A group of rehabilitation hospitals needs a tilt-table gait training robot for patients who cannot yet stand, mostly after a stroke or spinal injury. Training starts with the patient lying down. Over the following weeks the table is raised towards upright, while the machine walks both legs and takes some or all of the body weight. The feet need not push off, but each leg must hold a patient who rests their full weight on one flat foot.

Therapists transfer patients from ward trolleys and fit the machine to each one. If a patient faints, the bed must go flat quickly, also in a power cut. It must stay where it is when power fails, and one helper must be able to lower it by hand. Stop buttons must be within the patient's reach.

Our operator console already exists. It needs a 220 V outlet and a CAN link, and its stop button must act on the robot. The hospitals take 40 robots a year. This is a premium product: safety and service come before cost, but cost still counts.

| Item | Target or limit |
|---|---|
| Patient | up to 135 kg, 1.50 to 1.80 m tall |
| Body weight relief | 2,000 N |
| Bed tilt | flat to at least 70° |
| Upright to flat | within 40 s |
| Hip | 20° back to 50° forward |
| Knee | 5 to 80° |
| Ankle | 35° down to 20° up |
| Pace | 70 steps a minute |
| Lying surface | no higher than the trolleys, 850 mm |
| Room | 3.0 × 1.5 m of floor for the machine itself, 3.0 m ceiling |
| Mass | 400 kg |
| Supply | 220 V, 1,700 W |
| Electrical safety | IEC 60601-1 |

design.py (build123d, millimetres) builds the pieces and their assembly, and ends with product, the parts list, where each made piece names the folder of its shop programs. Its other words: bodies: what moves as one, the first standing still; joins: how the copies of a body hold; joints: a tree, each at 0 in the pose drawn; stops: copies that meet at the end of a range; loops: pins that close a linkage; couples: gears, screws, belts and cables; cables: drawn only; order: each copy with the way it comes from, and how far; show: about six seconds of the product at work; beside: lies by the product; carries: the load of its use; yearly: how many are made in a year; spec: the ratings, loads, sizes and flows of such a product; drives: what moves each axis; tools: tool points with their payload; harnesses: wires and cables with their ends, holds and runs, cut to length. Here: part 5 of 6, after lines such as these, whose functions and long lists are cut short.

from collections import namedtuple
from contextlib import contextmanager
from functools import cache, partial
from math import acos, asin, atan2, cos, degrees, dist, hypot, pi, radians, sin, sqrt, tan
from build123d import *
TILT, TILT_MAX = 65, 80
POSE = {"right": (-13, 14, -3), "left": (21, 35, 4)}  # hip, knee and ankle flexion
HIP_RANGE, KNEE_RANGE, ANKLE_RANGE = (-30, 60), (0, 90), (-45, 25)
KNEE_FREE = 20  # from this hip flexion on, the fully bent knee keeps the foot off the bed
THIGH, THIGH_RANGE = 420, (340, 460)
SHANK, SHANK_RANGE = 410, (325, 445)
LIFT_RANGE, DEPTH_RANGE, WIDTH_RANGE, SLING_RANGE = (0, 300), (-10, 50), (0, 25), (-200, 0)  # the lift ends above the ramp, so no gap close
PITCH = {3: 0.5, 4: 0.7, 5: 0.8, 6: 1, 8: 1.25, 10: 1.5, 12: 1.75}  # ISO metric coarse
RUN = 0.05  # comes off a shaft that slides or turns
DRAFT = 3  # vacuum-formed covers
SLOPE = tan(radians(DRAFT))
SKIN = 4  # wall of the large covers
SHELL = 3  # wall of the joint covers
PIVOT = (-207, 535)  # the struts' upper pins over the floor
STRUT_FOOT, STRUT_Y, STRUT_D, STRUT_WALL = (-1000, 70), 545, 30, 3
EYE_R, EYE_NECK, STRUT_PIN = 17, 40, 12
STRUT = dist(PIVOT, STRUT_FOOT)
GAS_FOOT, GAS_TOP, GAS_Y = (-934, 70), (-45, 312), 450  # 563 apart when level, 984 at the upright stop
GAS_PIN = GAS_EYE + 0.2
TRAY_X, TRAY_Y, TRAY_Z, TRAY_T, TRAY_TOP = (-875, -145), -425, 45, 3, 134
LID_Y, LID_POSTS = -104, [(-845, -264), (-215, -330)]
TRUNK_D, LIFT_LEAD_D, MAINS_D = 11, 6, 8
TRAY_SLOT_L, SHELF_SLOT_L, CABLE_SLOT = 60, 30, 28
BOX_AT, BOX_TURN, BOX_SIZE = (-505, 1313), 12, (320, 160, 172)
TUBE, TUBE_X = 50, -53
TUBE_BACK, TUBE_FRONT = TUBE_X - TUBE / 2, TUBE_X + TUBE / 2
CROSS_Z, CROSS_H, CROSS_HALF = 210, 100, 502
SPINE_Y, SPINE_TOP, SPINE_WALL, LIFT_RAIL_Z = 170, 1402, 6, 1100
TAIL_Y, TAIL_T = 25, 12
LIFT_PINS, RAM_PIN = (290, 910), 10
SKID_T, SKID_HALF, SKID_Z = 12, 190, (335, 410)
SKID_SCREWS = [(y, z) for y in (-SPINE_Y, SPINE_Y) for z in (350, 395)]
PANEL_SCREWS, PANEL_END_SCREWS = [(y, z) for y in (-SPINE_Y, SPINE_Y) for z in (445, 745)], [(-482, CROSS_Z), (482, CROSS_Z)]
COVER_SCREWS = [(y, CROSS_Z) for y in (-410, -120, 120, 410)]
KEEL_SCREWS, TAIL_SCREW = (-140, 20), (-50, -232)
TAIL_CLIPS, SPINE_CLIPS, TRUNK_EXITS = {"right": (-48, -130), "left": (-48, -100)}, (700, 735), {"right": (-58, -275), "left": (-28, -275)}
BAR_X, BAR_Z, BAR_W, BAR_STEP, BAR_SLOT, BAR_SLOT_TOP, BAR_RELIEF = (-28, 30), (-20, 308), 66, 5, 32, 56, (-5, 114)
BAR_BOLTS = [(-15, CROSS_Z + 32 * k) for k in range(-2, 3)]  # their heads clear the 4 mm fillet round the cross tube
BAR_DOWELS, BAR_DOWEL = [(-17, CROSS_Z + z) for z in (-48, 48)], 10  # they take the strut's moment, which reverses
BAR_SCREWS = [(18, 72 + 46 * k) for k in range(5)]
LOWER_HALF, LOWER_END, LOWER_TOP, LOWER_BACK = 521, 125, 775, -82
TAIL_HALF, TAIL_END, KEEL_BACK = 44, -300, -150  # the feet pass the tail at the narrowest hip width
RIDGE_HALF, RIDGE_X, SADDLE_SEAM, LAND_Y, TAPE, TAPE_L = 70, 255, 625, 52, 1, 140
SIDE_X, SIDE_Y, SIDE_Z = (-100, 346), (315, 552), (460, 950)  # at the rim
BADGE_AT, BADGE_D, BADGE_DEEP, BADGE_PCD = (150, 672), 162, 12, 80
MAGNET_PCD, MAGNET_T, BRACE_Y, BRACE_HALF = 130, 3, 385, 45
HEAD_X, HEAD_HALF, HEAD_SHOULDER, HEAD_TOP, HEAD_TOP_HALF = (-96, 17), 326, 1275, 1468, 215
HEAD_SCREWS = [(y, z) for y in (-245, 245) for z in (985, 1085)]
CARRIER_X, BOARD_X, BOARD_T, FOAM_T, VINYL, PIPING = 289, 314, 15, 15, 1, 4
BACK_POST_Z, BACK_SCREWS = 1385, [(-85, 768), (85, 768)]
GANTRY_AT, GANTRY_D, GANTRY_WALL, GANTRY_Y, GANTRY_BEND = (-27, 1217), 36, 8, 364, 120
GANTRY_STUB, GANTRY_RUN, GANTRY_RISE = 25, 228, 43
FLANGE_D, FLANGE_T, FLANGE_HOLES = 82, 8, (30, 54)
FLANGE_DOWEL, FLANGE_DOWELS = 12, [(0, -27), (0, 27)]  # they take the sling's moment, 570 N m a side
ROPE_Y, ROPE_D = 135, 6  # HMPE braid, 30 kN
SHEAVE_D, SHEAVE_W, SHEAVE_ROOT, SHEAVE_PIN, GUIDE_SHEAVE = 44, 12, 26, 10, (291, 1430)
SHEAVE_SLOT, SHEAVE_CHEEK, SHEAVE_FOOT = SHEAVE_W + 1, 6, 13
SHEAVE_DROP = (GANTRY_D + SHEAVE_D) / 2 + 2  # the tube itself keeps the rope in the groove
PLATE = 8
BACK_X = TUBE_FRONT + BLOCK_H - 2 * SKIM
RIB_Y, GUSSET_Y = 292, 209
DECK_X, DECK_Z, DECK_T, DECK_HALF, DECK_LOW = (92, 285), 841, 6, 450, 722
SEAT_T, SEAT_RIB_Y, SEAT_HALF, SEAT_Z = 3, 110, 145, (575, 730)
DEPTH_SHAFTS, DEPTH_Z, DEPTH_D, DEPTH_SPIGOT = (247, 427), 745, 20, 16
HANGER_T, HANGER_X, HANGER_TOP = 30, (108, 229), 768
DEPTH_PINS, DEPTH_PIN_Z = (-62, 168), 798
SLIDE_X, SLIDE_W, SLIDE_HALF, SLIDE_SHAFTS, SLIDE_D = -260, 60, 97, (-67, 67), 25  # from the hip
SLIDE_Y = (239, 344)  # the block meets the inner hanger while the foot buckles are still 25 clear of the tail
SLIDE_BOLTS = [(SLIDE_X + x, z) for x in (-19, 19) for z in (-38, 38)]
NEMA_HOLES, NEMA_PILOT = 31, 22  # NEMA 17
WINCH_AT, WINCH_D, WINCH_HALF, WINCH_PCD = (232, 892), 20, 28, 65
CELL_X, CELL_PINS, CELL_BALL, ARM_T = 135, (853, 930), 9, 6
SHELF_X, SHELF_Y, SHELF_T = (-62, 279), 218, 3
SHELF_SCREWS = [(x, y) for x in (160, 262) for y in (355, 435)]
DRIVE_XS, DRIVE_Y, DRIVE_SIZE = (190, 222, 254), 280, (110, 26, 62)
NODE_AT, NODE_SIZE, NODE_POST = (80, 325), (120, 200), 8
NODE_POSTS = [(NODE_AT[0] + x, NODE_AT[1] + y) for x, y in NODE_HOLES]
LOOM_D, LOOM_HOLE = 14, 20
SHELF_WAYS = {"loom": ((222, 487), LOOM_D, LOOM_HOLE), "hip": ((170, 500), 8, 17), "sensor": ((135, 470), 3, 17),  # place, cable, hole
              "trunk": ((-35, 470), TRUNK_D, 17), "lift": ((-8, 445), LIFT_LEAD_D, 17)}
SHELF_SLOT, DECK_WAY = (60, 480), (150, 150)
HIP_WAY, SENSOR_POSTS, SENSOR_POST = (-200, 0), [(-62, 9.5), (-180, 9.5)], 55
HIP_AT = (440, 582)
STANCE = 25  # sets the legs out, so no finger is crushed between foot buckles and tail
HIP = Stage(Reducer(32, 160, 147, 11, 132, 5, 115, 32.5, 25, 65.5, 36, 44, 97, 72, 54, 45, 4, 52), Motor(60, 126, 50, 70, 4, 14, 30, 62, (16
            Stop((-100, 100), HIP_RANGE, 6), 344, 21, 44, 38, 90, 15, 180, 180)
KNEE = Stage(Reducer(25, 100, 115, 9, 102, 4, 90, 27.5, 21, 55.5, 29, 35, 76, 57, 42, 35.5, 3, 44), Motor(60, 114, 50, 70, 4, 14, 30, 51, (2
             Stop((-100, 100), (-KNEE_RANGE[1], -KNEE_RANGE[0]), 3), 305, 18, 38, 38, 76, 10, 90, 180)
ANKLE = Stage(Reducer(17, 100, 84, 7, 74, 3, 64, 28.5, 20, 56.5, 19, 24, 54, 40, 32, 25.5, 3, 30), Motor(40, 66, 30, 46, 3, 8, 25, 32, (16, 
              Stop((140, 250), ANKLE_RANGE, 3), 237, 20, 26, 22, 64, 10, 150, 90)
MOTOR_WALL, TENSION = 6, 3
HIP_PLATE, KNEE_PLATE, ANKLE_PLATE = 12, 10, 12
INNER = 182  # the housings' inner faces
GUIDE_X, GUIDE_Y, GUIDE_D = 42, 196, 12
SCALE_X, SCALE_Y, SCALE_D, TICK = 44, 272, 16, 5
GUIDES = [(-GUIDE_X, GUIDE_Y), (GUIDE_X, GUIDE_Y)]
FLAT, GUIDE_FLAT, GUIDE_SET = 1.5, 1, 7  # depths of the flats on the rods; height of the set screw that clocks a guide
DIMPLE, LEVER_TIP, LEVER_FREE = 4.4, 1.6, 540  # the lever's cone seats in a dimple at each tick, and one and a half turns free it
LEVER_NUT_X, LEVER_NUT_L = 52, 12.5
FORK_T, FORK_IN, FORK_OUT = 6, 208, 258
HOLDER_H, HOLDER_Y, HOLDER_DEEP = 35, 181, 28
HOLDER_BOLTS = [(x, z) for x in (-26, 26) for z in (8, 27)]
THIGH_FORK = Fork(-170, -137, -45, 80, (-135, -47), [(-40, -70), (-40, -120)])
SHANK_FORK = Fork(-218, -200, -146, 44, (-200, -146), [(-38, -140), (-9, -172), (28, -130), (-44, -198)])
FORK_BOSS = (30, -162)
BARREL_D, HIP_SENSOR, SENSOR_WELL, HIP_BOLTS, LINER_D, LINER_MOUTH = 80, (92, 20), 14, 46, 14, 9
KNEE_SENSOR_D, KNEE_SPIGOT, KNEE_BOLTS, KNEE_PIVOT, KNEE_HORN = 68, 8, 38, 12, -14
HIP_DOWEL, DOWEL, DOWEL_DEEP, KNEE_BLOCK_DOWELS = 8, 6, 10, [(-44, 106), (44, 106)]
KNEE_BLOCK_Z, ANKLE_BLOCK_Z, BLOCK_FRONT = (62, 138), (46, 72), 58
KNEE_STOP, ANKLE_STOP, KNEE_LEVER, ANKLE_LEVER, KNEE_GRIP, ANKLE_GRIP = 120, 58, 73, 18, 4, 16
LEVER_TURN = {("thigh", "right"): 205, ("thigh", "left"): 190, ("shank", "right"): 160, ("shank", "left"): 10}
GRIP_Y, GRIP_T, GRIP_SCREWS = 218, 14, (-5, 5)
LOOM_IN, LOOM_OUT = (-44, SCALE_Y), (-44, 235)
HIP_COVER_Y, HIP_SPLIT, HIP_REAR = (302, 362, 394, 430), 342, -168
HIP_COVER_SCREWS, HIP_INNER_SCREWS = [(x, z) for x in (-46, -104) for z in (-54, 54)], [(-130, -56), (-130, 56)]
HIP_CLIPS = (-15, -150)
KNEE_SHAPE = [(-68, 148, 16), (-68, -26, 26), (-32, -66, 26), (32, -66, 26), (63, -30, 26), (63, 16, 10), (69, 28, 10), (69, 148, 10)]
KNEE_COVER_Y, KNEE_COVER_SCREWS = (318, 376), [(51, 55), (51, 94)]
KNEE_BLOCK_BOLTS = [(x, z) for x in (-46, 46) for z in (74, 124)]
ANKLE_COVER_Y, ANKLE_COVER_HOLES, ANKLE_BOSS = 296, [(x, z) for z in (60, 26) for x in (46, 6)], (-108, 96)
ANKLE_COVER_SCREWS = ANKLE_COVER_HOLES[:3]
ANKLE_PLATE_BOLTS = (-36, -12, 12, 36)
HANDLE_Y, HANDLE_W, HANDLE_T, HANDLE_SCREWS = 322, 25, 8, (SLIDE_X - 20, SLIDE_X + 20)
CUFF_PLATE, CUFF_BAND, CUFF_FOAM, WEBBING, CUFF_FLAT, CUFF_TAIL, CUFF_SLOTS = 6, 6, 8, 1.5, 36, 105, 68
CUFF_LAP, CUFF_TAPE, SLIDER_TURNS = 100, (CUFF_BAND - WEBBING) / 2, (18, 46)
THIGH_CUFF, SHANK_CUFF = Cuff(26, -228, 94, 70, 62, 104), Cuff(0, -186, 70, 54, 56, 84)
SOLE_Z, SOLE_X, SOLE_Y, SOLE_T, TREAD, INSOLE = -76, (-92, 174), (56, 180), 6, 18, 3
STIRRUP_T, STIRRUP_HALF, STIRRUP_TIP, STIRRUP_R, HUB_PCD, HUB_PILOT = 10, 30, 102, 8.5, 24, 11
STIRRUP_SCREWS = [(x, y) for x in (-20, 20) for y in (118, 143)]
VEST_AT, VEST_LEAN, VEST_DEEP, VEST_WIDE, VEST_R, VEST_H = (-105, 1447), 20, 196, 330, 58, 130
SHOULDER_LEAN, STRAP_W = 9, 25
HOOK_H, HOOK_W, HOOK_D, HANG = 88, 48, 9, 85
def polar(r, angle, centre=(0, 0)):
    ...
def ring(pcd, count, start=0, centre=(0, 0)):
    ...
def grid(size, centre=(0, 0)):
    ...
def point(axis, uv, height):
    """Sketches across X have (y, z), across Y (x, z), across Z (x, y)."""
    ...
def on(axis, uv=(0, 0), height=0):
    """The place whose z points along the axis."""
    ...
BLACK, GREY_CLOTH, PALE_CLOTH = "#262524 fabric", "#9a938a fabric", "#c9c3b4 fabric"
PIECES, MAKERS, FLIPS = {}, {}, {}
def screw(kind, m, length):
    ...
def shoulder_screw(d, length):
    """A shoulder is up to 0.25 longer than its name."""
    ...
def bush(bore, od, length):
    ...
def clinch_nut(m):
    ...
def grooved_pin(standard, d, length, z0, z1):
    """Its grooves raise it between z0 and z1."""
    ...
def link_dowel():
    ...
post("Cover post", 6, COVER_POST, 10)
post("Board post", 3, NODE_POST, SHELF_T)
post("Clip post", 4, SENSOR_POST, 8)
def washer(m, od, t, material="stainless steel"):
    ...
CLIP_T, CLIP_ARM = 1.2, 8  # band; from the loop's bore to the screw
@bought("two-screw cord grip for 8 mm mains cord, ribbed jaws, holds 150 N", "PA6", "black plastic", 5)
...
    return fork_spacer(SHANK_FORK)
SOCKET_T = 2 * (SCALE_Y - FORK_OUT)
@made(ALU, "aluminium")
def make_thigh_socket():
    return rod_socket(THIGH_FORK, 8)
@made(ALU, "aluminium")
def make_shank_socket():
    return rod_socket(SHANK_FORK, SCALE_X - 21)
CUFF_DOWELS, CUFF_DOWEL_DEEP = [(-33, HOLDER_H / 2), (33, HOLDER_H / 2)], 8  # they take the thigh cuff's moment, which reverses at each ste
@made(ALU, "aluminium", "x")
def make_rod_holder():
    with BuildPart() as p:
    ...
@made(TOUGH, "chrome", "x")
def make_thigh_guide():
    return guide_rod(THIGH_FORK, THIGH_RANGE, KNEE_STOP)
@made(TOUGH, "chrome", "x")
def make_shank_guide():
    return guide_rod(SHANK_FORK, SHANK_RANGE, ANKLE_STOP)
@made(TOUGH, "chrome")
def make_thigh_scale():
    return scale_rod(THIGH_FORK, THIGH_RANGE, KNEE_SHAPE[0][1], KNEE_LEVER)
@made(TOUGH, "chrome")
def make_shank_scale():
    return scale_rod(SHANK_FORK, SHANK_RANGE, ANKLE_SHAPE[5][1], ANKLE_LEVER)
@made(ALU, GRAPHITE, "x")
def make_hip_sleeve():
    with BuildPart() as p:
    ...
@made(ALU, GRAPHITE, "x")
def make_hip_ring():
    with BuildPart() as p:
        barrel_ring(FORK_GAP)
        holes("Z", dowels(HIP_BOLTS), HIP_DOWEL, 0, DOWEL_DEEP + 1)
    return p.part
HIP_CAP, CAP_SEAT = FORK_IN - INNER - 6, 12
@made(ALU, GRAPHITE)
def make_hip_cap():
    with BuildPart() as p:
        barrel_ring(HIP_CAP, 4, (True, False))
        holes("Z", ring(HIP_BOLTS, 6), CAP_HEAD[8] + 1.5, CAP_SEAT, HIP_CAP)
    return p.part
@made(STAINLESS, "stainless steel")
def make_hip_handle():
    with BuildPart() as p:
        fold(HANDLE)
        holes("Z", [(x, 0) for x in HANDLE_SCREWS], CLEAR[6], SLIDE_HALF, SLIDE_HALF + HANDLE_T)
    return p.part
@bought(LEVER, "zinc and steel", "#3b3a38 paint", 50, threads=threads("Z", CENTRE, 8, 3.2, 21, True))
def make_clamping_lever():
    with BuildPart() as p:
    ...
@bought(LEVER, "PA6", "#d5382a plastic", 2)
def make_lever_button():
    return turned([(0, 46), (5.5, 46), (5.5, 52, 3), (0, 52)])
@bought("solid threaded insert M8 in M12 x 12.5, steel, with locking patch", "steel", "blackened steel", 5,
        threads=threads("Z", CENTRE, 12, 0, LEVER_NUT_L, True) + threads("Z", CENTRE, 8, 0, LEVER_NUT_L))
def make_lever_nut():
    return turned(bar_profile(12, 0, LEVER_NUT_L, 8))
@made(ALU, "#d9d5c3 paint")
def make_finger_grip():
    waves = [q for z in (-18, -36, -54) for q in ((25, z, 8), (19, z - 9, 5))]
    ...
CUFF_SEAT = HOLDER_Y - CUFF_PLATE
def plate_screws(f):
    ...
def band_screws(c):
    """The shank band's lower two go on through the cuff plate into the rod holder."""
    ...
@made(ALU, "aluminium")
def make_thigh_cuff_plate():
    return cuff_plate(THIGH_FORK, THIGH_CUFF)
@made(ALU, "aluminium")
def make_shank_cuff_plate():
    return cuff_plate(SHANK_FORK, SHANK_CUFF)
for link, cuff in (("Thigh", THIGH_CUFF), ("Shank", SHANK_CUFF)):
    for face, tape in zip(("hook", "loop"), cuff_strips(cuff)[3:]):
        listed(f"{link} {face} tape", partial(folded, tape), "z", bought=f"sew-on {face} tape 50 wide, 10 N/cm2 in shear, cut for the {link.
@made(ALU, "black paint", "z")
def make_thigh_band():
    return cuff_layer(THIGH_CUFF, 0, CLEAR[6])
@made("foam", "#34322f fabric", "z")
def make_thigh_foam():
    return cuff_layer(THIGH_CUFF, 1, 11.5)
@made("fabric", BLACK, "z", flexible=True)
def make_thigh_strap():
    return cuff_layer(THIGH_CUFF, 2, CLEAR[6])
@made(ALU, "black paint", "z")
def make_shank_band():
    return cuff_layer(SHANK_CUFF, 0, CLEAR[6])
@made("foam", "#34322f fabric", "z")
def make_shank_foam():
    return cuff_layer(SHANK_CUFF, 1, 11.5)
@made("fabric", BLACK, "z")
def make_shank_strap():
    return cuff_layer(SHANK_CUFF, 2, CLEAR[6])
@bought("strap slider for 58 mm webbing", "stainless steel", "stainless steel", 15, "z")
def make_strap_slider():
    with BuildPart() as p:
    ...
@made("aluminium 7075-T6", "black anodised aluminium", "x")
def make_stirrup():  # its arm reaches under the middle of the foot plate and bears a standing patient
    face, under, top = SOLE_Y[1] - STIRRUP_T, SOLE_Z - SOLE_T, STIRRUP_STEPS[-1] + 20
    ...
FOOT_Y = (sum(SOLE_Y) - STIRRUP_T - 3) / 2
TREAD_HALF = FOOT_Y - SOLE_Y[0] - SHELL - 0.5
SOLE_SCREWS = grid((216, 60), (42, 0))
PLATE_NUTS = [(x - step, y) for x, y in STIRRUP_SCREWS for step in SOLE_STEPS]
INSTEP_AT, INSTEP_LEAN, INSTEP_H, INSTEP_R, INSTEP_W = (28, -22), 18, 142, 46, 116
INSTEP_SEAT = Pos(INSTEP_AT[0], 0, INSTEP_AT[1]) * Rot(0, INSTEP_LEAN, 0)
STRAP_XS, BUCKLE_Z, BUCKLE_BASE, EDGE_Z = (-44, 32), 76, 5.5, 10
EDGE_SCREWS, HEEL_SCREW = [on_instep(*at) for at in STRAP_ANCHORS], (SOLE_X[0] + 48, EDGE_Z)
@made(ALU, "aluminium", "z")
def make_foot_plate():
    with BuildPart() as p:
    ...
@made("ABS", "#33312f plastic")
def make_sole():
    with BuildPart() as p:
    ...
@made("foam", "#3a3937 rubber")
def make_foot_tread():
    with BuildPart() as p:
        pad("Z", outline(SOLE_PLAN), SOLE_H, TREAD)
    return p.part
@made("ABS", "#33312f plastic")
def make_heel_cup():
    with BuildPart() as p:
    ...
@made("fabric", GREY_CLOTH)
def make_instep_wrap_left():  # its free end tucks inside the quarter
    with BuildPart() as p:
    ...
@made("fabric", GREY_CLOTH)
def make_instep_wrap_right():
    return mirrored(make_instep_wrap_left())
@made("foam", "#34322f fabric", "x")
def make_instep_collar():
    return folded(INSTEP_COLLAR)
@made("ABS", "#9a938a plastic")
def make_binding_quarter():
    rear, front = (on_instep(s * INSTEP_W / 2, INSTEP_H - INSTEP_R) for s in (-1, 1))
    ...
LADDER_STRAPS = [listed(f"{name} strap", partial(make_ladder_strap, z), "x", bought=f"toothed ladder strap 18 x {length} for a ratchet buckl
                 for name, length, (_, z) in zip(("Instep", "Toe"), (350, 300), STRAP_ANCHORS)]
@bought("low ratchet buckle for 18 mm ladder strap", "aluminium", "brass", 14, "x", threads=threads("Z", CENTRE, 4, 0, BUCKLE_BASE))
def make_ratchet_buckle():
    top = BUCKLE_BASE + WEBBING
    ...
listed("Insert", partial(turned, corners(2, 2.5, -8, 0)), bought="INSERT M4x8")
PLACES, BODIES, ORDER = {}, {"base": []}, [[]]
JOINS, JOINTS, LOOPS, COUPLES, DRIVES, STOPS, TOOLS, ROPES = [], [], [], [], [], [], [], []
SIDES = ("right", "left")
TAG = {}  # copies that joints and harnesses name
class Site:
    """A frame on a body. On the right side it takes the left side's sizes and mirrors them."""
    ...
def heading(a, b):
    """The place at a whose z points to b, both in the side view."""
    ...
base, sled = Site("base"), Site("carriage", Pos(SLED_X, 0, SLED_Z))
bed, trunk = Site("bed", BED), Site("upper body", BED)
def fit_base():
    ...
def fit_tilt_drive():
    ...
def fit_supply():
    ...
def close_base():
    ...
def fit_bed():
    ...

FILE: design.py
def fit_struts():
    for side in SIDES:
        half = bed.at(side=side)
        with half.group("side bar", "+Y"):
            bar = half.put("Side bar", Pos(0, STRUT_Y, 0))
            for at in BAR_DOWELS:
                half.put(grooved_pin("ISO 8745", BAR_DOWEL, 24, 12, 23), on("+Y", at, CROSS_HALF), "-Y", 30, ("press", bar))
        half.screws("Cap", 8, 25, "-Y", BAR_BOLTS, CROSS_HALF)
        strut = Site(f"strut {side}", Pos(0, STRUT_Y, 0) * heading(STRUT_FOOT, PIVOT), side)
        with strut.group("strut", "+X", 60):  # TIG welded
            tube = strut.put("Strut tube", Pos(0, 0, EYE_NECK))
            eyes = [strut.put("Strut eye", Pos(0, 0, z) * Rot(0, turn, 0), "+Y", join=("weld", tube)) for z, turn in ((0, 90), (STRUT, -90))]
            for z, eye in zip((0, STRUT), eyes):
                strut.put(bush(STRUT_PIN, STRUT_PIN + 2, 25), on("+Y", (0, z), -12.5), "+Y", join=("press", eye))
        base.at(side=side).pin("Foot pin", STRUT_FOOT, STRUT_Y)
        half.put("Bar pin", on("+Y", (0, 0), STRUT_Y + BAR_W / 2), "+Y", BAR_W + 5)
        for face, s in (("+Y", 1), ("-Y", -1)):
            half.pin_end(STRUT_PIN, on(face, (0, 0), STRUT_Y + s * BAR_W / 2))
        strut.joint(strut.body, "hinge", base, "+Y")
        LOOPS.append({"between": [strut.body, "bed"], "at": half.spot(0, STRUT_Y, 0), "axis": [0, 1, 0]})


def fit_upper_frame():
    with trunk.group("upper frame", "+X"):  # MIG welded
        plate = trunk.put("Back plate")
        gussets = []
        for side in SIDES:
            half = trunk.at(side=side)
            rib = half.put("Side rib", Pos(0, RIB_Y, 0), "+Y", join=("weld", plate))
            TAG["gantry boss", side] = half.put("Gantry boss", on("+Y", GANTRY_AT, RIB_Y + PLATE / 2), "+Y", join=("weld", rib))
            half.put("Lift horn", Pos(TUBE_X, (EYE + 1 + PLATE) / 2, LIFT_PINS[1]) * Rot(0, 0, 180), "-X", join=("weld", plate))
            gussets.append(half.put("Gusset", Pos(0, GUSSET_Y, 0), "+X", join=("weld", plate)))
        deck = trunk.put("Deck", comes="-Z", join=("weld", *gussets))
        ribs = [trunk.put("Seat rib", Pos(0, y, 0), "-Z", join=("weld", deck)) for y in (-SEAT_RIB_Y, SEAT_RIB_Y)]
        trunk.put("Seat plate", comes="+X", join=("weld", *ribs))
        trunk.put("Cell lug", Pos(CELL_X, ARM_Y, CELL_PINS[0]) * Rot(0, -90, 0), join=("weld", deck))
        for side, gusset in zip(SIDES, gussets):
            trunk.at(side=side).put(bush(WINCH_D, WINCH_D + 3, 10), on("+Y", WINCH_AT, GUSSET_Y - PLATE / 2), "+Y", join=("press", gusset))


def fit_lift():
    trunk.screws("Button", 5, 12, "+X", LIFT_SCREWS, BACK_X + PLATE)
    ram = bed.step([bed.add("Lift actuator", Pos(TUBE_X, 0, LIFT_PINS[0])), trunk.add("Lift rod", Pos(TUBE_X, 0, LIFT_PINS[1]))], "-X")
    for site, z in zip((bed, trunk), LIFT_PINS):
        site.pin("Actuator pin", (TUBE_X, z), 0, "-Y")
    trunk.at(Pos(TUBE_FRONT, 0, LIFT_RAIL_Z)).joint("lift", "slide", bed, "+Z", LIFT_RANGE)
    DRIVES.append({"joint": "lift", "by": ram, "rated": 6000, "peak": 6000, "speed": 5, "brake": True})


def fit_winch():
    drum = trunk.at(Pos(WINCH_AT[0], 0, WINCH_AT[1]), "winch")
    with trunk.group("winch motor", "+Z", 150):
        motor = trunk.step([drum.at(body=trunk.body).add("Winch motor"), drum.add("Winch hub", on("+Y"))], "+Z")
        trunk.put("Torque arm", Pos(0, ARM_Y, 0), "+Y")
        trunk.screws("Button", 6, 16, "+Y", ring(WINCH_PCD, 4, 45, WINCH_AT), WINCH_HALF + ARM_T)
    drums = [drum.at(side=side).put("Winch drum", on("+Y", (0, 0), ROPE_Y)) for side in SIDES]
    shaft = drum.put("Winch shaft", on("+Y"), "+Y", 450)
    for y in WINCH_PINS:
        drum.put(grooved_pin("ISO 8743", CROSS_PIN, 32, 8, 24), on("+X", (y, 0), -16), "+X", join=("press", shaft))
    trunk.put("Load cell", Pos(CELL_X, CELL_Y, sum(CELL_PINS) / 2), "+Y", 30)
    trunk.screws("Cap", 6, 16, "+Y", [(CELL_X, z) for z in CELL_PINS], CELL_Y + CELL_BALL / 2)
    turn = degrees((SLING_RANGE[1] - SLING_RANGE[0]) / 20)
    drum.joint("winch", "hinge", trunk, "-Y", (0, round(turn)))
    COUPLES.append({"follows": "sling", "drive": "winch", "ratio": -round(radians(20), 4), "drum": drums[0]})
    DRIVES.append({"joint": "winch", "by": motor, "rated": 40, "peak": 60, "speed": 48, "brake": True})


def fit_drive(joint, s, fixed, moving):
    """Reducer, motor, pulleys and belt on a joint plate. Gives the motor's two pieces."""
    r, m, name = s.reducer, s.motor, f"{joint.lower()} {fixed.side}"
    along = Rot(0, -s.heading, 0)  # x toward the motor
    shaft = fixed.at(along * Pos(0, s.seat, 0), f"{name} input")
    rotor = shaft.at(Pos(centres(s), 0, 0), f"{name} rotor")
    gear = fixed.step([fixed.add(f"{joint} reducer", on("-Y", (0, 0), s.seat)), moving.add(f"{joint} output", on("-Y", (0, 0), s.seat)),
                       shaft.add(f"{joint} input", on("-Y"))], "-Y")
    fixed.screws("Cap", r.m, {5: 20, 4: 18, 3: 16}[r.m], "-Y", flange_screws(s, False), s.seat - r.flange)
    arc = fixed.put(f"{joint} stop", on("-Y", (0, 0), s.seat - r.flange - stop_height(s) / 2), "-Y")
    fixed.screws("Cap", r.m, {5: 40, 4: 28, 3: 30}[r.m], "-Y", flange_screws(s, True), output_face(s) + (r.m if s is KNEE else 0))
    case = rotor.at(on("+Y", (0, 0), s.sunk) * Rot(0, 0, s.heading - s.outlet), fixed.body)
    motor = fixed.step([case.add(f"{joint} motor"), rotor.add(f"{joint} rotor", on("+Y", (0, 0), s.sunk))], "-Y")
    case.screws("Cap", m.m, 12, "+Z", ring(m.pcd, 4, 45), MOTOR_WALL)
    level = on("+Y", (0, 0), belt_start(s))
    wheel = shaft.put(f"{joint} wheel", level, "+Y")
    shaft.at(level).screws("Cap", r.in_m, {HIP: 16, KNEE: 12, ANKLE: 10}[s], "+Z", ring(r.in_pcd, 6), s.width + 1.5)
    pulley = rotor.put(f"{joint} pulley", level, "+Y")
    rotor.at(level).put(screw("Set", 4, 8), on("+X", (0, s.width / 2), key_section(m).bounding_box().max.X + 8), "+X", 20)
    belt = shaft.at(body=fixed.body).put(f"{joint} belt", level, None, in_place="wound")  # endless: it goes on with the small pulley, and the motor slides to tension it
    moving.put(f"{joint} pilot", on("-Y", (0, 0), s.seat - r.out), "-Y")
    TAG[name], TAG[name, "stop"] = (case, motor[0]), [moving.put(f"{joint} cam", on("-Y", (0, 0), output_face(s) + s.stop.cam / 2), "-Y"), arc]
    shaft.joint(shaft.body, "hinge", fixed, "+Y" if s is KNEE else "-Y")
    rotor.joint(rotor.body, "hinge", fixed, "+Y" if s is KNEE else "-Y")
    COUPLES.append({"follows": shaft.body, "drive": name, "ratio": -r.ratio, "between": [gear[2], gear[1]], "unit": True})
    COUPLES.append({"follows": rotor.body, "drive": shaft.body, "between": [pulley, wheel], "belt": belt})
    return motor


def fit_fork(link, f, site):
    """Spacers, inner plate, rod holders and rods on a link's outer plate."""
    middle, face = (FORK_IN + FORK_OUT) / 2, FORK_OUT + SOCKET_T
    site.put(f"{link} spacer", Pos(0, middle, 0), "+X")
    for at in f.posts:
        site.put("Fork post", on("+Y", at, FORK_IN + FORK_T), "-Y")
    site.screws("Button", 5, 16, "+Y", f.posts, FORK_OUT)
    site.put(f"{link} socket", Pos(0, SCALE_Y, 0), "+X")
    site.screws("Button", 5, 45, "+Y", spacer_screws(f), face)
    site.screws("Button", 5, 35, "+Y", socket_screws(f), face)
    TAG[f"{link} plate", site.side] = site.put(f"{link} inner plate", Pos(0, FORK_IN + FORK_T / 2, 0), "-Y")
    site.screws("Button", 5, 16, "-Y", [(x, z) for x, z in f.posts if z > f.holder + HOLDER_H] + spacer_screws(f), FORK_IN)
    if f is SHANK_FORK:
        site.put("Fork boss", on("-Y", FORK_BOSS, FORK_IN), "-Y", join=("press", TAG[f"{link} plate", site.side]))
    TAG[f"{link} holder", site.side] = site.put("Rod holder", Pos(0, 0, f.holder), "-Y")
    site.screws("Cap", 5, 25, "-Y", [(x, f.holder + z) for x, z in HOLDER_BOLTS], HOLDER_Y + 8)
    guides = [site.put(f"{link} guide", on("+Z", at, f.holder + HOLDER_DEEP), "-Z", 40) for at in GUIDES]
    site.screws("Set", 5, 10, "-Y", [(x, f.holder + GUIDE_SET) for x, _ in GUIDES], GUIDE_Y - GUIDE_D / 2 + GUIDE_FLAT - 10)
    site.screws("Button", 6, 16, "+Z", GUIDES, f.holder + HOLDER_H)
    scale = site.put(f"{link} scale", Pos(SCALE_X, SCALE_Y, f.socket + f.deep), "-Z", 90)
    site.screws("Button", 6, 20, "+Z", [(SCALE_X, SCALE_Y)], f.top)
    return scale, guides


def hip_site(side):
    return trunk.at(Pos(HIP_AT[0], STANCE, HIP_AT[1]), f"hip unit {side}", side)

def fit_hip(side):
    half, hip, thigh = trunk.at(side=side), hip_site(side), leg_sites(side)[0]
    slide = half.at(body=f"leg lift {side}")
    spindle = slide.at(on("+Y", SLIDE_AT, DEPTH_SHAFTS[0] - HANGER_T / 2), f"width screw {side}")
    with half.group("hip slide", "-Z", 110):
        with hip.group("hip drive", "+Y"):
            plate = hip.put("Hip plate")
            motor = fit_drive("Hip", HIP, hip, thigh)
            out = thigh.at(on("-Y", (0, 0), output_face(HIP)))
            sensor = TAG["hip sensor", side] = out.put("Hip sensor")
            out.screws("Cap", 5, 22, "+Z", ring(HIP.reducer.out_pcd, 12), HIP_SENSOR[1] - 12)
            out.put("Cable liner", on("-Z", (0, 0), SENSOR_WELL), "-Z", join=("press", sensor))
            TAG["hip grommet", side] = hip.grommet(8, 14, HIP_PLATE, on("+Y", HIP_WAY, HIP.seat))
            for at in SENSOR_POSTS:
                hip.put("Clip post", on("+Y", at, HIP.seat + HIP_PLATE), "+Y")
            TAG["sensor clips", side] = [hip.clip(3, on("+Y", (x, 0), HIP.seat + HIP_PLATE + SENSOR_POST) * Rot(0, 0, -90)) for x, _ in SENSOR_POSTS]
            hip.put("Hip inner cover", comes="-Y")
            hip.screws("Cap", 4, 50, "-Y", HIP_INNER_SCREWS, HIP_COVER_Y[0])
        with hip.group("hip block", "-Y"):
            block = hip.put("Hip slide", Pos(SLIDE_X, 0, 0))
            for z in SLIDE_SHAFTS:
                for y, into, comes in zip(SLIDE_Y, ("+Y", "-Y"), ("-Y", "+Y")):
                    hip.put(bush(SLIDE_D, SLIDE_D + 3, 25), on(into, (SLIDE_X, z), y), comes, join=("press", block))
            nut = hip.put("Width nut", on("+Y", (SLIDE_X, 0), SLIDE_Y[0]), "-Y")
            hip.screws("Cap", 3, 10, "-Y", ring(16, 4, 45, (SLIDE_X, 0)), SLIDE_Y[0] - 3.5)
        hip.screws("Cap", 10, 25, "+Y", SLIDE_BOLTS, HIP.seat + HIP_PLATE - 4)
        hip.put("Hip handle", Pos(0, HANDLE_Y, 0))
        hip.screws("Button", 6, 20, "+Z", [(x, HANDLE_Y) for x in HANDLE_SCREWS], SLIDE_HALF + HANDLE_T)
        for z in SLIDE_SHAFTS:
            slide.put("Width shaft", on("+Y", (SLIDE_AT[0], SLIDE_AT[1] + z), DEPTH_SHAFTS[0] - HANGER_T / 2), "+Y", 220)
        for y, comes in zip(DEPTH_SHAFTS, ("-Y", "+Y")):
            with slide.group(f"hanger {y}", comes, 170):
                hanger = slide.put("Slide hanger", Pos(0, y, 0))
                for x, into, out_of in zip(HANGER_X, ("+X", "-X"), ("-X", "+X")):
                    slide.put(bush(DEPTH_D, DEPTH_D + 3, 25), on(into, (y, DEPTH_Z), x), out_of, join=("press", hanger))
                if y == DEPTH_SHAFTS[0]:
                    stepper = slide.step([spindle.at(body=slide.body).add("Width motor"), spindle.add("Width screw")], "-Y", 160)
                    slide.screws("Cap", 3, 25, "+Y", grid((NEMA_HOLES, NEMA_HOLES), SLIDE_AT), y + 5)
            slide.screws("Set", 8, 12, "+X", [(y, SLIDE_AT[1] + z) for z in SLIDE_SHAFTS], SLIDE_AT[0] + (SLIDE_D - RUN) / 2 + 12)
        slide.put("Slide yoke", Pos(DEPTH_PINS[1], 0, HANGER_TOP))
        slide.screws("Cap", 6, 16, "+Z", [(x, y) for x in YOKE_SCREWS for y in DEPTH_SHAFTS], HANGER_TOP + YOKE_T)
    for y in DEPTH_SHAFTS:
        half.put("Leg lift shaft", on("+X", (y, DEPTH_Z), DECK_X[0] + DECK_T), "+X", 200)
        half.put("End washer", on("-X", (y, DEPTH_Z), DECK_X[0]), "-X", 10)
    half.screws("Countersunk", 6, 20, "-X", [(y, DEPTH_Z) for y in DEPTH_SHAFTS], DECK_X[0] - END_WASHER)
    pins = [on("+X", (DEPTH_Y, DEPTH_PIN_Z), x) for x in DEPTH_PINS]
    ram = half.step([half.add("Leg lift actuator", pins[0]), slide.add("Leg lift rod", pins[1])], [("+Y", 13), ("-X", 300)])
    for site, x in zip((half, slide), DEPTH_PINS):
        site.put(shoulder_screw(10, EYE), on("+Y", (x, DEPTH_PIN_Z), DEPTH_Y + EYE / 2), "+Y", 35)
    slide.at(Pos(DEPTH_PINS[1], DEPTH_SHAFTS[0], DEPTH_Z)).joint(slide.body, "slide", trunk, "+X", DEPTH_RANGE)
    hip.at(Pos(SLIDE_X, sum(SLIDE_Y) / 2, 0)).joint(f"width {side}", "slide", slide, "+Y", WIDTH_RANGE)
    JOINTS.append({"name": spindle.body, "type": "hinge", "on": slide.body, "moves": spindle.body, "at": spindle.spot(0, 0, 0), "axis": spindle.way("+Z")})
    COUPLES.append({"follows": spindle.body, "drive": f"width {side}", "ratio": -360 / 2, "between": [stepper[1], nut], "unit": True})
    DRIVES.append({"joint": slide.body, "by": ram, "rated": 1500, "peak": 1500, "speed": 6, "brake": True})
    DRIVES.append({"joint": f"width {side}", "by": stepper, "rated": 300, "peak": 400, "speed": 5, "brake": True})
    DRIVES.append({"joint": f"hip {side}", "by": motor, "rated": 170, "peak": 459, "speed": 145, "brake": True})  # 1.27 N m, 185 to 1, 75%; 4500 rpm in the swing
    TAG["stepper", side], TAG["ram", side] = stepper[0], ram[0]


def leg_sites(side):
    hip, knee, ankle = POSE[side]
    thigh = Site(f"thigh {side}", BED * Pos(HIP_AT[0], STANCE, HIP_AT[1]) * Rot(0, -hip, 0), side)
    knee_unit = thigh.at(Pos(0, 0, -THIGH), f"knee unit {side}")
    shank = knee_unit.at(Rot(0, knee, 0), f"shank {side}")
    ankle_unit = shank.at(Pos(0, 0, -SHANK), f"ankle unit {side}")
    return thigh, knee_unit, shank, ankle_unit, ankle_unit.at(Rot(0, -ankle, 0), f"foot {side}")


def fit_leg(side):
    thigh, knee, shank, ankle, foot = leg_sites(side)
    hip = hip_site(side)
    with thigh.group("thigh fork", "-Y", 20):
        thigh.put("Thigh outer plate", Pos(0, FORK_OUT - FORK_T / 2, 0))
        thigh.put("Hip ring", on("-Y", (0, 0), FORK_OUT - FORK_T), "-Y")
        TAG["thigh rods", side] = fit_fork("Thigh", THIGH_FORK, thigh)
        sleeve = thigh.put("Hip sleeve", on("-Y", (0, 0), BARREL_END), "+Y")
        for at in dowels(HIP_BOLTS):
            thigh.put(grooved_pin("ISO 8742", HIP_DOWEL, 60, 20, 40), on("-Y", at, BARREL_END + DOWEL_DEEP - 1), "+Y", 70, ("press", sleeve))
        thigh.put("Hip cap", on("-Y", (0, 0), FORK_IN), "-Y")
    thigh.screws("Cap", 8, 110, "-Y", ring(HIP_BOLTS, 6), FORK_IN - CAP_SEAT, ("+X", 300))

    with knee.group("knee drive", "-Z", 140):
        plate = knee.put("Knee plate")
        motor = fit_drive("Knee", KNEE, knee, shank)
        out = shank.at(on("-Y", (0, 0), output_face(KNEE)))
        TAG["knee sensor", side] = out.put("Knee sensor")
        out.screws("Cap", 4, 20, "+Z", ring(KNEE.reducer.out_pcd, 12), KNEE_SENSOR_L - 12)
        for at in dowels(KNEE_BOLTS):
            shank.put(link_dowel(), on("-Y", at, FORK_OUT + DOWEL_DEEP), "-Y", 20, ("press", TAG["knee sensor", side]))
        shank.put("Shank outer plate", Pos(0, FORK_OUT - FORK_T / 2, 0), "-Y")
        shank.screws("Button", 6, 16, "-Y", ring(KNEE_BOLTS, 6), FORK_OUT - FORK_T)
        TAG["shank rods", side] = fit_fork("Shank", SHANK_FORK, shank)
        block = knee.put("Knee block", far=200)
        for at in KNEE_BLOCK_DOWELS:
            knee.put(link_dowel(), on("-Y", at, KNEE.seat + 8), "+Y", 20, ("press", plate))
        knee.screws("Cap", 6, 16, "+Y", KNEE_BLOCK_BOLTS, KNEE.seat + KNEE_PLATE - 6)
        knee.put(bush(KNEE_PIVOT, KNEE_PIVOT + 2, 10), on("+Y", (0, 0), FORK_IN - 11.5), "-Y", join=("press", block))
        shank.put(shoulder_screw(KNEE_PIVOT, 12.2), on("-Y", (0, 0), FORK_IN - 12.2), "-Y")
        knee.put("Lever nut", on("+X", (SCALE_Y, KNEE_LEVER), LEVER_NUT_X), "+X", 20)
        knee.put("Knee inner cover", comes="-Y")
    TAG["thigh stops", side] = knee.screws("Countersunk", 4, 10, "-Y", [(x, KNEE_STOP) for x, _ in GUIDES], INNER)
    DRIVES.append({"joint": f"knee {side}", "by": motor, "rated": 87, "peak": 204, "speed": 270, "brake": True})  # the reducer's ratings; 100 to 1, 4500 rpm in the swing

    with ankle.group("ankle drive", "-Z", 125):
        ankle.put("Ankle plate")
        motor = fit_drive("Ankle", ANKLE, ankle, foot)
        out = foot.at(on("-Y", (0, 0), output_face(ANKLE)))
        hub = out.put("Ankle hub")
        out.screws("Cap", 3, 25, "+Z", ring(ANKLE.reducer.out_pcd, 12), HUB_SEAT)
        for at in HUB_DOWELS:
            out.put(link_dowel(), on("+Z", at, ANKLE_HUB - 8.5), far=20, join=("press", hub))
        ankle.put("Ankle block")
        ankle.screws("Cap", 6, 30, "+Z", [(x, ANKLE.seat + ANKLE_PLATE / 2) for x in ANKLE_PLATE_BOLTS], ANKLE_BLOCK_Z[1] - 5)
        ankle.put("Lever nut", on("+X", (SCALE_Y, ANKLE_LEVER), LEVER_NUT_X), "+X", 20)
        cover = ankle.put("Ankle inner cover", comes="-Y")
        ankle.put("Insert", on("+Y", ANKLE_BOSS, ANKLE_COVER_Y - SHELL), "+Y", join=("press", cover))
    TAG["shank stops", side] = ankle.screws("Button", 4, 10, "-Y", [(x, ANKLE_STOP) for x, _ in GUIDES], INNER)
    DRIVES.append({"joint": f"ankle {side}", "by": motor, "rated": 28, "peak": 70, "speed": 225})  # 0.32 N m, 118 to 1, 75%; 4500 rpm in the swing

    for name, site, parent, axis, span, drawn in zip(("hip", "knee", "ankle"), (thigh, shank, foot), (hip, knee, ankle), ("-Y", "+Y", "-Y"),
                                                     (HIP_RANGE, KNEE_RANGE, ANKLE_RANGE), POSE[side]):
        stage = {"hip": HIP, "knee": KNEE, "ankle": ANKLE}[name]
        first = {"after": {f"hip {side}": KNEE_FREE - POSE[side][0]}} if name == "knee" and POSE[side][0] < KNEE_FREE else {}
        site.at(Pos(0, stage.seat - 10, 0)).joint(f"{name} {side}", "hinge", parent, axis, [a - drawn for a in span], **first)
        STOPS.extend({"joint": f"{name} {side}", "at": a - drawn, "between": TAG[f"{name} {side}", "stop"]} for a in span)


def fit_shelf(side):
    half = trunk.at(side=side)
    TAG["deck grommet", side] = half.grommet(6, 17, DECK_T, on("+Z", DECK_WAY, DECK_Z - DECK_T))
    with half.group("shelf", [("+Z", 6), ("+Y", 340)]):
        shelf = half.put("Shelf")
        for at in BADGE_SCREWS:
            half.put(clinch_nut(5), on("-Y", at, SHELF_END - SHELF_T), "-Y", 10, ("press", shelf))
        half.put(oval_grommet(SHELF_SLOT_L, SHELF_T), on("+Z", SHELF_SLOT, DECK_Z), far=20)
        TAG["drives", side] = [half.put("Servo drive", Pos(x, DRIVE_Y, SHELF_Z) * Rot(0, 0, 90)) for x in DRIVE_XS]
        half.screws("Button", 4, 8, "-Z", DRIVE_SCREWS, DECK_Z)
        for at in NODE_POSTS:
            half.put("Board post", on("+Z", at, SHELF_Z))
        TAG["board", side] = half.put("Node board", on("+Z", NODE_AT, SHELF_Z + NODE_POST))
        half.screws("Button", 3, 6, "+Z", NODE_POSTS, SHELF_Z + NODE_POST + 1.6)
        for name, (at, d, hole) in SHELF_WAYS.items():
            TAG[name, side] = half.grommet(d, hole, SHELF_T, on("+Z", at, DECK_Z))
        rear = half.at(BRACE_SEAT)
        with rear.group("housing brace", "+Z", 60):
            brace = rear.put("Housing brace")
            for at in BRACE_SCREWS:
                rear.put(clinch_nut(5), on("+X", at, BRACE_X + SHELF_T / 2), "+X", 10, ("press", brace))
        rear.screws("Button", 5, 8, "+Z", BRACE_FEET, SHELF_T)
    TAG["shelf done", side] = half.screws("Button", 5, 8, "+Z", SHELF_SCREWS, SHELF_Z)[0]


def close_leg(side):
    thigh, knee, shank, ankle, foot = leg_sites(side)
    hip = hip_site(side)
    hip.put("Hip outer cover", comes="+Y", far=70)
    hip.screws("Cap", 4, 45, "+Y", HIP_COVER_SCREWS, HIP_COVER_Y[2])
    TAG["hip clips", side] = [hip.clip(LOOM_D, Pos(x, HIP.seat + HIP_PLATE / 2 + LOOM_D / 2 + CLIP_ARM, 78) * Rot(0, 0, -90), 10) for x in HIP_CLIPS]
    hip.screws("Button", 4, 8, "-Z", [(x, HIP.seat + HIP_PLATE / 2) for x in HIP_CLIPS], -78)
    TAG["knee in", side] = knee.grommet(LOOM_D, LOOM_HOLE, SHELL, on("+Z", LOOM_IN, KNEE_SHAPE[0][1] - SHELL), "+Y")
    knee.put("Knee outer cover", comes="+Y")
    knee.screws("Cap", 4, 10, "+Y", KNEE_COVER_SCREWS, KNEE_COVER_Y[0])
    ankle.put("Ankle outer cover", comes="+Y")
    ankle.screws("Button", 4, 10, "+Y", ANKLE_COVER_SCREWS + [ANKLE_BOSS], ANKLE_COVER_Y)
    for link, upper, unit, f, cuff, length, span, lever_z, grip_z in (
            ("thigh", thigh, knee, THIGH_FORK, THIGH_CUFF, THIGH, THIGH_RANGE, KNEE_LEVER, KNEE_GRIP),
            ("shank", shank, ankle, SHANK_FORK, SHANK_CUFF, SHANK, SHANK_RANGE, ANKLE_LEVER, ANKLE_GRIP)):
        unit.put("Finger grip", Pos(BLOCK_FRONT, GRIP_Y, grip_z), "+X")
        unit.screws("Cap", 4, 16, "+X", [(GRIP_Y, grip_z + z) for z in GRIP_SCREWS], BLOCK_FRONT + 8)
        lever = unit.at(on("+X", (SCALE_Y, lever_z), SCALE_X + SCALE_D / 2 - FLAT - (DIMPLE - LEVER_TIP) / 2) * Rot(0, 0, LEVER_TURN[link, side]), f"{link} lever {side}")
        handle = lever.step([lever.add("Clamping lever"), lever.add("Lever button")], "+Z", 30)[0]
        scale, guides = TAG[f"{link} rods", side]
        name = f"{link} length {side}"
        unit.at(Pos(SCALE_X, SCALE_Y, lever_z)).joint(name, "slide", upper, "-Z", [a - length for a in span], after={lever.body: LEVER_FREE}, holds_by=[handle, scale])
        lever.joint(lever.body, "screw", unit, "+Z", (0, LEVER_FREE), pitch=PITCH[8])
        STOPS.extend({"joint": name, "at": a - length, "between": [TAG[f"{link} stops", side][0], guides[0]]} for a in span)

        piece = link.capitalize()
        if cuff is THIGH_CUFF:
            for x, z in CUFF_DOWELS:
                upper.put(grooved_pin("ISO 8745", DOWEL, CUFF_DOWEL_DEEP + CUFF_PLATE, 1, 7), on("-Y", (x, f.holder + z), HOLDER_Y + CUFF_DOWEL_DEEP), "-Y", 20, ("press", TAG["Thigh holder", side]))
        upper.put(f"{piece} cuff plate", Pos(0, HOLDER_Y - CUFF_PLATE / 2, 0), "-Y", 30)
        if cuff is THIGH_CUFF:
            upper.screws("Button", 6, 16, "-Y", plate_screws(f), CUFF_SEAT)
        ring_ = upper.at(Pos(cuff.x, CUFF_SEAT - WEBBING, cuff.z))
        with ring_.group(f"{link} strap", "-Y", 10):
            strap = ring_.put(f"{piece} strap")
            for turn in SLIDER_TURNS * (cuff is THIGH_CUFF):
                place = Pos(CUFF_FLAT / 2, -CUFF_BAND - cuff.front, 0) * Rot(0, 0, turn) * Pos(cuff.front + CUFF_BAND + WEBBING, 0, 0)
                ring_.put("Strap slider", place, None, join=("tie", strap), along=strap)
            for face in ("hook", "loop"):
                ring_.put(f"{piece} {face} tape", far=60, join=("sew", strap))
        band = ring_.put(f"{piece} band", comes="-Z", far=65)
        for screw_length, places in [(14, band_screws(cuff))] if cuff is THIGH_CUFF else [(25, band_screws(cuff)[:2]), (14, band_screws(cuff)[2:])]:
            upper.screws("Button", 6, screw_length, "-Y", places, CUFF_SEAT - WEBBING - CUFF_BAND)
        ring_.put(f"{piece} foam", comes="-Z", far=90, join=("glue", band))

    sole = foot.at(Pos(0, FOOT_Y, SOLE_Z))
    foot.put("Stirrup", comes="-Y", far=30)
    foot.screws("Button", 6, 20, "-Y", ring(HUB_PCD, 4, 45), SOLE_Y[1] - STIRRUP_T)
    with sole.group("binding", [("-Y", 22), ("+Z", 5), ("+X", 300)]):
        plate = foot.put("Foot plate", Pos(0, 0, SOLE_Z - SOLE_T / 2))
        for at in PLATE_NUTS:
            foot.put(clinch_nut(5), on("+Z", at, SOLE_Z), far=10, join=("press", plate))
        block = sole.put("Sole")
        sole.screws("Button", 5, 16, "-Z", SOLE_SCREWS, -SOLE_T)
        sole.put("Foot tread", join=("glue", block))
        sole.put("Heel cup", comes="-X")
        sole.screws("Button", 5, 12, "-X", [(0, EDGE_Z)], SOLE_X[0] + 5 - SHELL)
        sole.put("Binding quarter", Pos(0, -TREAD_HALF - SHELL / 2, 0), "-Y")
        sole.screws("Button", 5, 12, "-Y", EDGE_SCREWS + [HEEL_SCREW], -TREAD_HALF - SHELL)
        instep = sole.at(INSTEP_SEAT)
        for x in STRAP_XS:
            instep.put("Ratchet buckle", on("-Y", (x, BUCKLE_Z), -TREAD_HALF - SHELL), "-Y")
        instep.screws("Button", 4, 8, "+Y", [(x, BUCKLE_Z) for x in STRAP_XS], -TREAD_HALF)
        with instep.group("wrap", "+Z", 150):
            wrap = instep.put("Instep wrap")
            instep.put("Instep collar", Pos(-INSTEP_W / 2 - 3, 0, 0), "-X", 30, ("glue", wrap))
        for x, strap in zip(STRAP_XS, LADDER_STRAPS):
            instep.put(strap, Pos(x, 0, 0))
        sole.screws("Button", 5, 12, "+Y", EDGE_SCREWS + [HEEL_SCREW], TREAD_HALF + SHELL)
    foot.screws("Button", 5, 20, "-Z", STIRRUP_SCREWS, SOLE_Z - SOLE_T - STIRRUP_T)
    TOOLS.append({"on": plate, "at": sole.spot(40, 0, TREAD), "payload_kg": 10})  # a 135 kg patient's leg, taken at the foot


def close_bed():
    with bed.group("lower shell", "+X", 60):
        cover = bed.put("Lower cover")
        for at in COVER_SCREWS:
            bed.put("Cover boss", on("+X", at, TUBE_FRONT), "-X", join=("glue", cover))
        for piece, top in (("Saddle", SADDLE_SEAM), ("Saddle top", LOWER_TOP)):
            tapes = [bed.put("Saddle tape", Pos(0, y, top - 5), "+X", join=("glue", cover)) for y in (-LAND_Y, LAND_Y)]
            bed.put(piece, comes="+X", join=("glue", *tapes))
        for side, at in TRUNK_EXITS.items():
            wall = Pos(at[0], SKIN / 2 - TAIL_HALF + (at[0] - LOWER_BACK) * SLOPE, at[1]) * Rot(0, 0, DRAFT)
            TAG["trunk exit", side] = bed.grommet(TRUNK_D, 17, SKIN, wall * on("-Y", (0, 0), SKIN / 2))
    for side in SIDES:
        half, inner = bed.at(side=side), STRUT_Y - BAR_W / 2
        half.put(washer(5, 10, 7, "nylon"), on("+Y", TAIL_SCREW, TAIL_Y + TAIL_T / 2), "-X")
        half.screws("Button", 5, 20, "+Y", [TAIL_SCREW], TAIL_HALF - (TAIL_SCREW[0] - LOWER_BACK) * SLOPE + 0.26)
        half.put("Bar guard", Pos(0, inner - 1, 0), "-Y")
        half.screws("Button", 5, 10, "-Y", BAR_SCREWS, inner - 2)


def fit_gas_springs():  # they go in and come out at the upright stop, where they are fully out
    for side in SIDES:
        top = in_room(GAS_TOP)
        tube = Site(f"gas tube {side}", Pos(0, GAS_Y, 0) * heading(GAS_FOOT, top), side)
        rod = tube.at(Pos(0, 0, dist(GAS_FOOT, top)), f"gas rod {side}")
        tube.step([tube.add("Gas spring tube"), rod.add("Gas spring rod")], "-X", 120)
        for site, at, head, s in ((base, GAS_FOOT, "+Y", 1), (bed, GAS_TOP, "-Y", -1)):
            site.at(side=side).put(shoulder_screw(10, GAS_PIN), on(head, at, GAS_Y + s * GAS_PIN / 2), head, 30)
        tube.joint(tube.body, "hinge", base, "+Y")
        rod.joint(rod.body, "slide", tube, "+Z")
        LOOPS.append({"between": [rod.body, "bed"], "at": rod.spot(0, 0, 0), "axis": [0, 1, 0]})


def close_backs():
    bed.put("Lower back", comes="-X", far=100)
    bed.screws("Cap", 5, 70, "-X", COVER_SCREWS, LOWER_BACK)
    bed.screws("Button", 5, 10, "-X", PANEL_SCREWS + PANEL_END_SCREWS, LOWER_BACK)
    STOPS.append({"joint": "tilt", "at": -TILT, "between": [bed.put("Skid plate", comes="-X"), "Roller-1"]})
    bed.screws("Button", 5, 20, "-X", SKID_SCREWS, TUBE_BACK - SKID_T)
    bed.put("Keel cover", comes=[("-X", 70), ("+Z", 150), ("-X", 150)])
    bed.screws("Button", 5, 12, "-X", [(y, z) for y in (-TAIL_Y, TAIL_Y) for z in KEEL_SCREWS], KEEL_BACK)


def close_supply():
    trunk.put("Upper back", comes="-X")
    trunk.screws("Button", 4, 10, "-X", REAR_SCREWS, HEAD_X[0] - SKIN)
    box = base.at(Pos(*BOX_AT, 0) * Rot(0, 0, BOX_TURN))
    case = box.put("Transformer")
    TAG["plugs"] = [box.put("Blue plug", on("+X", (y, 54), BOX_SIZE[0] / 2 + 30), "+X", join=("press", case)) for y in (-32, 32)]  # plugged in by hand
    base.put("Power cover", far=100)
    base.screws("Button", 5, 12, "+Z", LID_POSTS, TRAY_TOP)


def fit_sheave(name, site, at, y, comes):
    wheel = site.at(Pos(at[0], y, at[1]), f"{name} sheave {site.side}")
    TAG[name, site.side] = wheel.put("Sheave", on("+Y"), comes, 60)
    site.pin("Sheave pin", at, y)
    wheel.joint(wheel.body, "hinge", site, "+Y")


def close_trunk():
    for at in HEAD_SCREWS:
        trunk.put(washer(5, 15, HEAD_FRONT - SKIN - BACK_X - PLATE, "nylon"), on("+X", at, BACK_X + PLATE), "+X", 20)
    with trunk.group("head shell", "+X", 130):
        cover = trunk.put("Head cover")
        for side in SIDES:
            trunk.at(side=side).put("Cheek", CHEEK_SEAT, "+Y", join=("glue", cover))
    trunk.screws("Button", 5, 16, "+X", HEAD_SCREWS, HEAD_X[1])
    for side in SIDES:
        half = trunk.at(side=side)
        with half.group("side shell", "+Y"):
            housing = half.put("Side housing")
            button = half.at(STOP_SEAT)
            TAG["stop", side] = button.step([button.add(piece) for piece in ("Stop box", "Stop lid", "Stop head")], "+Z")[0]
            button.screws("Button", 4, 10, "-Z", STOP_SCREWS, -SKIN - 0.02)
        floor = SIDE_Y[1] - BADGE_DEEP
        half.screws("Button", 5, 10, "+Y", BADGE_SCREWS, floor)
        half.at(BRACE_SEAT).screws("Button", 5, 10, "-X", BRACE_SCREWS, 0)
        magnets = [half.put("Badge magnet", on("+Y", at, floor), "+Y", join=("glue", housing)) for at in ring(MAGNET_PCD, 3, 30, BADGE_AT)]
        half.put("Badge", on("+Y", BADGE_AT, floor + MAGNET_T), "+Y", join=("magnet", *magnets))
    with trunk.group("back pad", "+X", 60):
        carrier = trunk.put("Pad carrier")
        for at in BACK_SCREWS:
            trunk.put("Tee nut", on("+X", at, CARRIER_X + 13), "+X", join=("press", carrier))
        board = trunk.put("Back board", comes="+X", join=("glue", carrier))
        for side in SIDES:
            half = trunk.at(side=side)
            for at in GUIDE_SCREWS:
                half.put("Tee nut", on("+X", at, BOARD_X + 13), "+X", join=("press", board))
            with half.group("pad post", "-X"):
                post = half.put("Pad post", on("+X", BACK_POSTS[1], BACK_X + PLATE))
                half.put("Post collar", on("-X", BACK_POSTS[1], BOARD_X - SHEAVE_FOOT), "+X", join=("glue", post))
                half.put("Sheave block", comes="+X")
                half.screws("Cap", 8, 20, "+X", BACK_POSTS[1:], BOARD_X - 8.5)
                fit_sheave("guide", half, GUIDE_SHEAVE, ROPE_Y, "+X")
            half.screws("Cap", 8, 25, "-X", GUIDE_SCREWS, BOARD_X - SHEAVE_FOOT)
        foam = trunk.put("Back foam", comes="+X", join=("glue", board))
        trunk.put("Top foam", comes="+X", join=("glue", foam))
        vinyl = trunk.put("Pad cover", comes="+X", join=("glue", board))
        trunk.put("Pad piping", comes=None, join=("sew", vinyl), in_place="wound")
    trunk.screws("Cap", 8, 20, "-X", BACK_SCREWS, DECK_X[1] - DECK_T, ("+Z", 20), ("-X", 400))
    trunk.screws("Cap", 8, 20, "-X", BACK_POSTS, BACK_X)

def fit_sling():
    vest = Site("sling", Pos(VEST_AT[0], 0, VEST_AT[1]) * Rot(0, -VEST_LEAN, 0))
    shoulder = Pos(0, 90, 0) * Rot(-SHOULDER_LEAN, 0, 0)
    eye = (shoulder * Pos(STRAP_APEX[0], 0, STRAP_APEX[1])).position
    hook_top = (vest.frame * Pos(eye) * Pos(0, 0, HOOK_H)).position
    bar, drop = in_room(GANTRY_TOP), SHEAVE_DROP
    rope_r = (SHEAVE_ROOT + ROPE_D) / 2
    swing = degrees(asin((hook_top.X - rope_r - bar[0]) / drop))
    sheave = polar(drop, swing - 90, bar)
    room = Site(trunk.body)
    with trunk.group("gantry", "+Z", 300):  # TIG welded
        tube = trunk.put("Gantry tube")
        for side in SIDES:
            TAG["gantry flange", side] = trunk.at(side=side).put("Gantry flange", Pos(GANTRY_AT[0], GANTRY_SEAT + FLANGE_T / 2, GANTRY_AT[1]), "-Y", join=("weld", tube))
            for y in (-1, 1):
                room.at(side=side).put("Sheave lug", Pos(sheave[0], hook_top.Y + y * (SHEAVE_SLOT + SHEAVE_CHEEK) / 2, sheave[1]) * Rot(0, 90 - swing, 0), "-Z", join=("weld", tube))
        for side in SIDES:
            trunk.at(side=side).put("Tube plug", on("-X", (GANTRY_Y, GANTRY_AT[1]), GANTRY_AT[0] - GANTRY_STUB), "-X", join=("press", tube))
            fit_sheave("gantry", room.at(side=side), sheave, hook_top.Y, "-Z")
    for side in SIDES:
        flange = trunk.at(Pos(GANTRY_AT[0], GANTRY_SEAT + FLANGE_T, GANTRY_AT[1]), side=side)
        flange.screws("Button", 8, 20, "+Y", grid(FLANGE_HOLES), 0)
        for at in FLANGE_DOWELS:
            flange.put(grooved_pin("ISO 8740", FLANGE_DOWEL, 24, 1, 22), on("-Y", at), "+Y", 30, ("press", TAG["gantry flange", side], TAG["gantry boss", side]))
    with vest.group("harness", "+X", 400):
        belt = vest.put("Vest")
        for z in (-36, 40):
            with vest.group(f"chest buckle {z}", "+X"):
                buckle = vest.step([vest.add(piece, Pos(VEST_FRONT + WEBBING, 0, z)) for piece in ("Buckle", "Buckle button")], "+X")[0]
                for piece in ("Chest tab", "Chest strap"):
                    JOINS.append([vest.put(piece, Pos(VEST_FRONT, 0, z), None, join=("tie", buckle), in_place="threaded"), belt, "sew"])
        for side in SIDES:
            half, plumb = vest.at(side=side), Site("sling", Pos(hook_top), side)
            loop = half.at(Pos(0, 82, 0) * Rot(-8, 0, 0))
            with half.group("leg loop", "-Z", 150):
                cam = loop.put("Cam buckle", Pos(CAM_X, 0, CAM_Z))
                straps = [loop.put(piece, comes=None, join=("tie", cam), in_place="threaded") for piece in ("Groin tab", "Groin strap")]
                loop.put("Groin pad", GROIN_PAD, "+Y", join=("glue", straps[1]))
            JOINS.extend([strap, belt, "sew"] for strap in straps)
            with half.group("riser", "+Z"):
                hook = half.put("Carabiner", Pos(eye))
                JOINS.append([half.put("Shoulder strap", shoulder, None, join=("tie", hook), in_place="threaded"), belt, "sew"])
                adjuster = plumb.put("Strap adjuster", Pos(0, 0, HANG))
                plumb.put("Hanging strap", comes=None, join=("tie", hook, adjuster), in_place="threaded")
            half.put("Chest pad", comes=(1, 1, 0), join=("glue", belt))
            drum, top = trunk.at(side=side), room.at(side=side)
            over = [drum.spot(WINCH_AT[0] + 20, ROPE_Y, WINCH_AT[1])]
            over += [drum.spot(*point("Y", polar(rope_r, a, GUIDE_SHEAVE), ROPE_Y)) for a in (180, 150, 118)]
            over += [top.spot(*point("Y", polar(rope_r, a, sheave), hook_top.Y)) for a in (140, 90, 45, 0)]
            ROPES.append({"d": 6, "finish": BLACK, "through": [[trunk.body, at] for at in over]})
            ROPES.append({"d": 6, "finish": BLACK, "through": [[trunk.body, over[-1]], ["sling", plumb.spot(0, 0, HANG + 12)]]})
    JOINTS.append({"name": "sling", "type": "cord", "on": trunk.body, "moves": "sling", "at": over[-1], "axis": [0, 0, -1], "range": list(SLING_RANGE)})


def on_both_sides(*stages):
    for stage in stages:
        for side in SIDES:
            stage(side)


fit_base()
fit_tilt_drive()
fit_supply()
fit_bed()
fit_struts()
close_bed()
with trunk.group("upper body", "+X"):
    fit_upper_frame()
    on_both_sides(fit_hip)
fit_lift()
fit_winch()
on_both_sides(fit_shelf)
trunk.put("Chest cover", comes="+X", far=500)
on_both_sides(fit_leg, close_leg)
fit_gas_springs()
close_backs()
close_trunk()
close_base()
close_supply()
fit_sling()

def copies(piece):
    shape = MAKERS[piece]()
    return [place * shape for place in PLACES[piece]]


# ---------------------------------------------------------------- wiring; only the thigh looms and the floor cables show

HARNESSES = []
# Free lengths between ends and holds, in the order of each harness's runs
CUT = {"Supply cord": [450], "Mains cord": [2175, 130], "Console cord": [590], "Console lead": [270, 390], "Mains wiring": [160, 100, 230, 95, 430],
       "48 V feed": [140], "24 V feed": [135], "Battery lead": [95], "Battery feed": [290], "Shunt lead": [145], "Tilt drive feed": [80], "Tilt motor cable": [545],
       "Trunk right": [260, 660, 180, 700, 375, 955, 235], "Trunk left": [260, 655, 215, 670, 375, 955, 235],
       "Hip drive feed right": [150], "Knee drive feed right": [180], "Ankle drive feed right": [220], "Hip motor cable right": [70, 450, 190],
       "Hip sensor lead right": [160, 120, 385, 110], "Knee sensor tail right": [90], "Leg loom right": [175, 180, 195, 315, 140, 530, 33, 252, 305, 110],
       "Width motor lead right": [270, 255], "Leg lift lead right": [325], "Stop lead right": [475], "Winch lead": [280], "Hip drive feed left": [150],
       "Knee drive feed left": [180], "Ankle drive feed left": [220], "Hip motor cable left": [70, 450, 190], "Hip sensor lead left": [160, 120, 385, 160],
       "Knee sensor tail left": [90], "Leg loom left": [175, 180, 280, 315, 140, 530, 33, 252, 305, 110], "Width motor lead left": [270, 230],
       "Leg lift lead left": [330], "Stop lead left": [500], "Lift lead": [570, 845, 340], "Load cell lead": [270]}
COLOURS = ("brown", "black", "grey", "red", "blue", "white", "yellow", "green", "violet", "pink", "orange", "turquoise", "beige", "tan")


def end(site, copy, by, at, out, row=None, **more):
    return {"on": copy, "by": by, "at": site.spot(*at), "out": site.way(out), **({"row": site.way(row)} if row else {}), **more}


def socket(side, ref, **more):
    return {"board": TAG["board", side], "ref": ref, **more}


def cable(kind, d, start, finish, cores):
    """cores: (net, amps) or (net, amps, mm2), pin for pin."""
    return {"kind": kind, "d": d, "from": start, "to": finish,
            "cores": [[net, str(k + 1), str(k + 1), " ".join(["green-yellow" if net == "PE" else "blue" if net == "N" else COLOURS[k], *(f"{s} mm2" for s in size)]), amps]
                      for k, (net, amps, *size) in enumerate(cores)]}


def harness(name, after, ends, holds, runs, wires=(), cables=()):
    """A run lists its ends, holds and leading points, and may close with its cover."""
    lengths, laid = iter(CUT.get(name, ())), []
    for run in runs:
        stops, more = (run[:-1], run[-1]) if isinstance(run[-1], dict) else (run, {})
        via = [q for stop in stops[:-1] for q in ((stop, next(lengths, 0)) if isinstance(stop, str) else (stop,))]
        laid.append({"via": via + stops[-1:], **more})
    HARNESSES.append({"name": name, **({"after": after} if after else {}), "ends": ends, "holds": holds, "runs": laid, "wires": list(wires), "cables": list(cables)})


def servo_cable(start, finish, d, amps, mm2, brake=True):
    """The encoder's pairs have a screen of their own; both screens and the motor's case are earthed by the PE core.
    Every drive has its brake on pins 8 and 9 and PE on pin 10, so a motor without a brake leaves two of the drive's pins empty."""
    cores = [(phase, amps, mm2) for phase in "UVW"] + [(net, 0.1) for net in ("+5V", "0V", "DATA+", "DATA-")] + [("BRAKE+", 0.3), ("BRAKE-", 0.3)] * brake
    lead = cable(f"{len(cores) + 1}x0.14 screened hybrid servo robot cable, twisted pairs", d, start, finish, [(f"{finish} {net}", *rest) for net, *rest in cores] + [("PE", 0, mm2)])
    lead["cores"][-1][1] = "10"
    return lead


def actuator_cable(net, amps, mm2):
    return cable("5x0.14 robot cable, twisted pairs", LIFT_LEAD_D, "node", "motor", [(f"{net}+", amps, mm2), (f"{net}-", amps, mm2), ("+3V3", 0.01), (f"{net}_POS", 0.01), ("GND", 0.01)])


def sensor_cable(start, finish, net):
    return cable("3x0.14 screened robot cable", 3, start, finish, [("+24V_F", 0.05), (net, 0.01), ("GND", 0.05)])


STOP_CORES = [(net, 0.1) for net in ("S11", "S12", "S21", "S22")]  # out and back on each of the safety relay's two channels
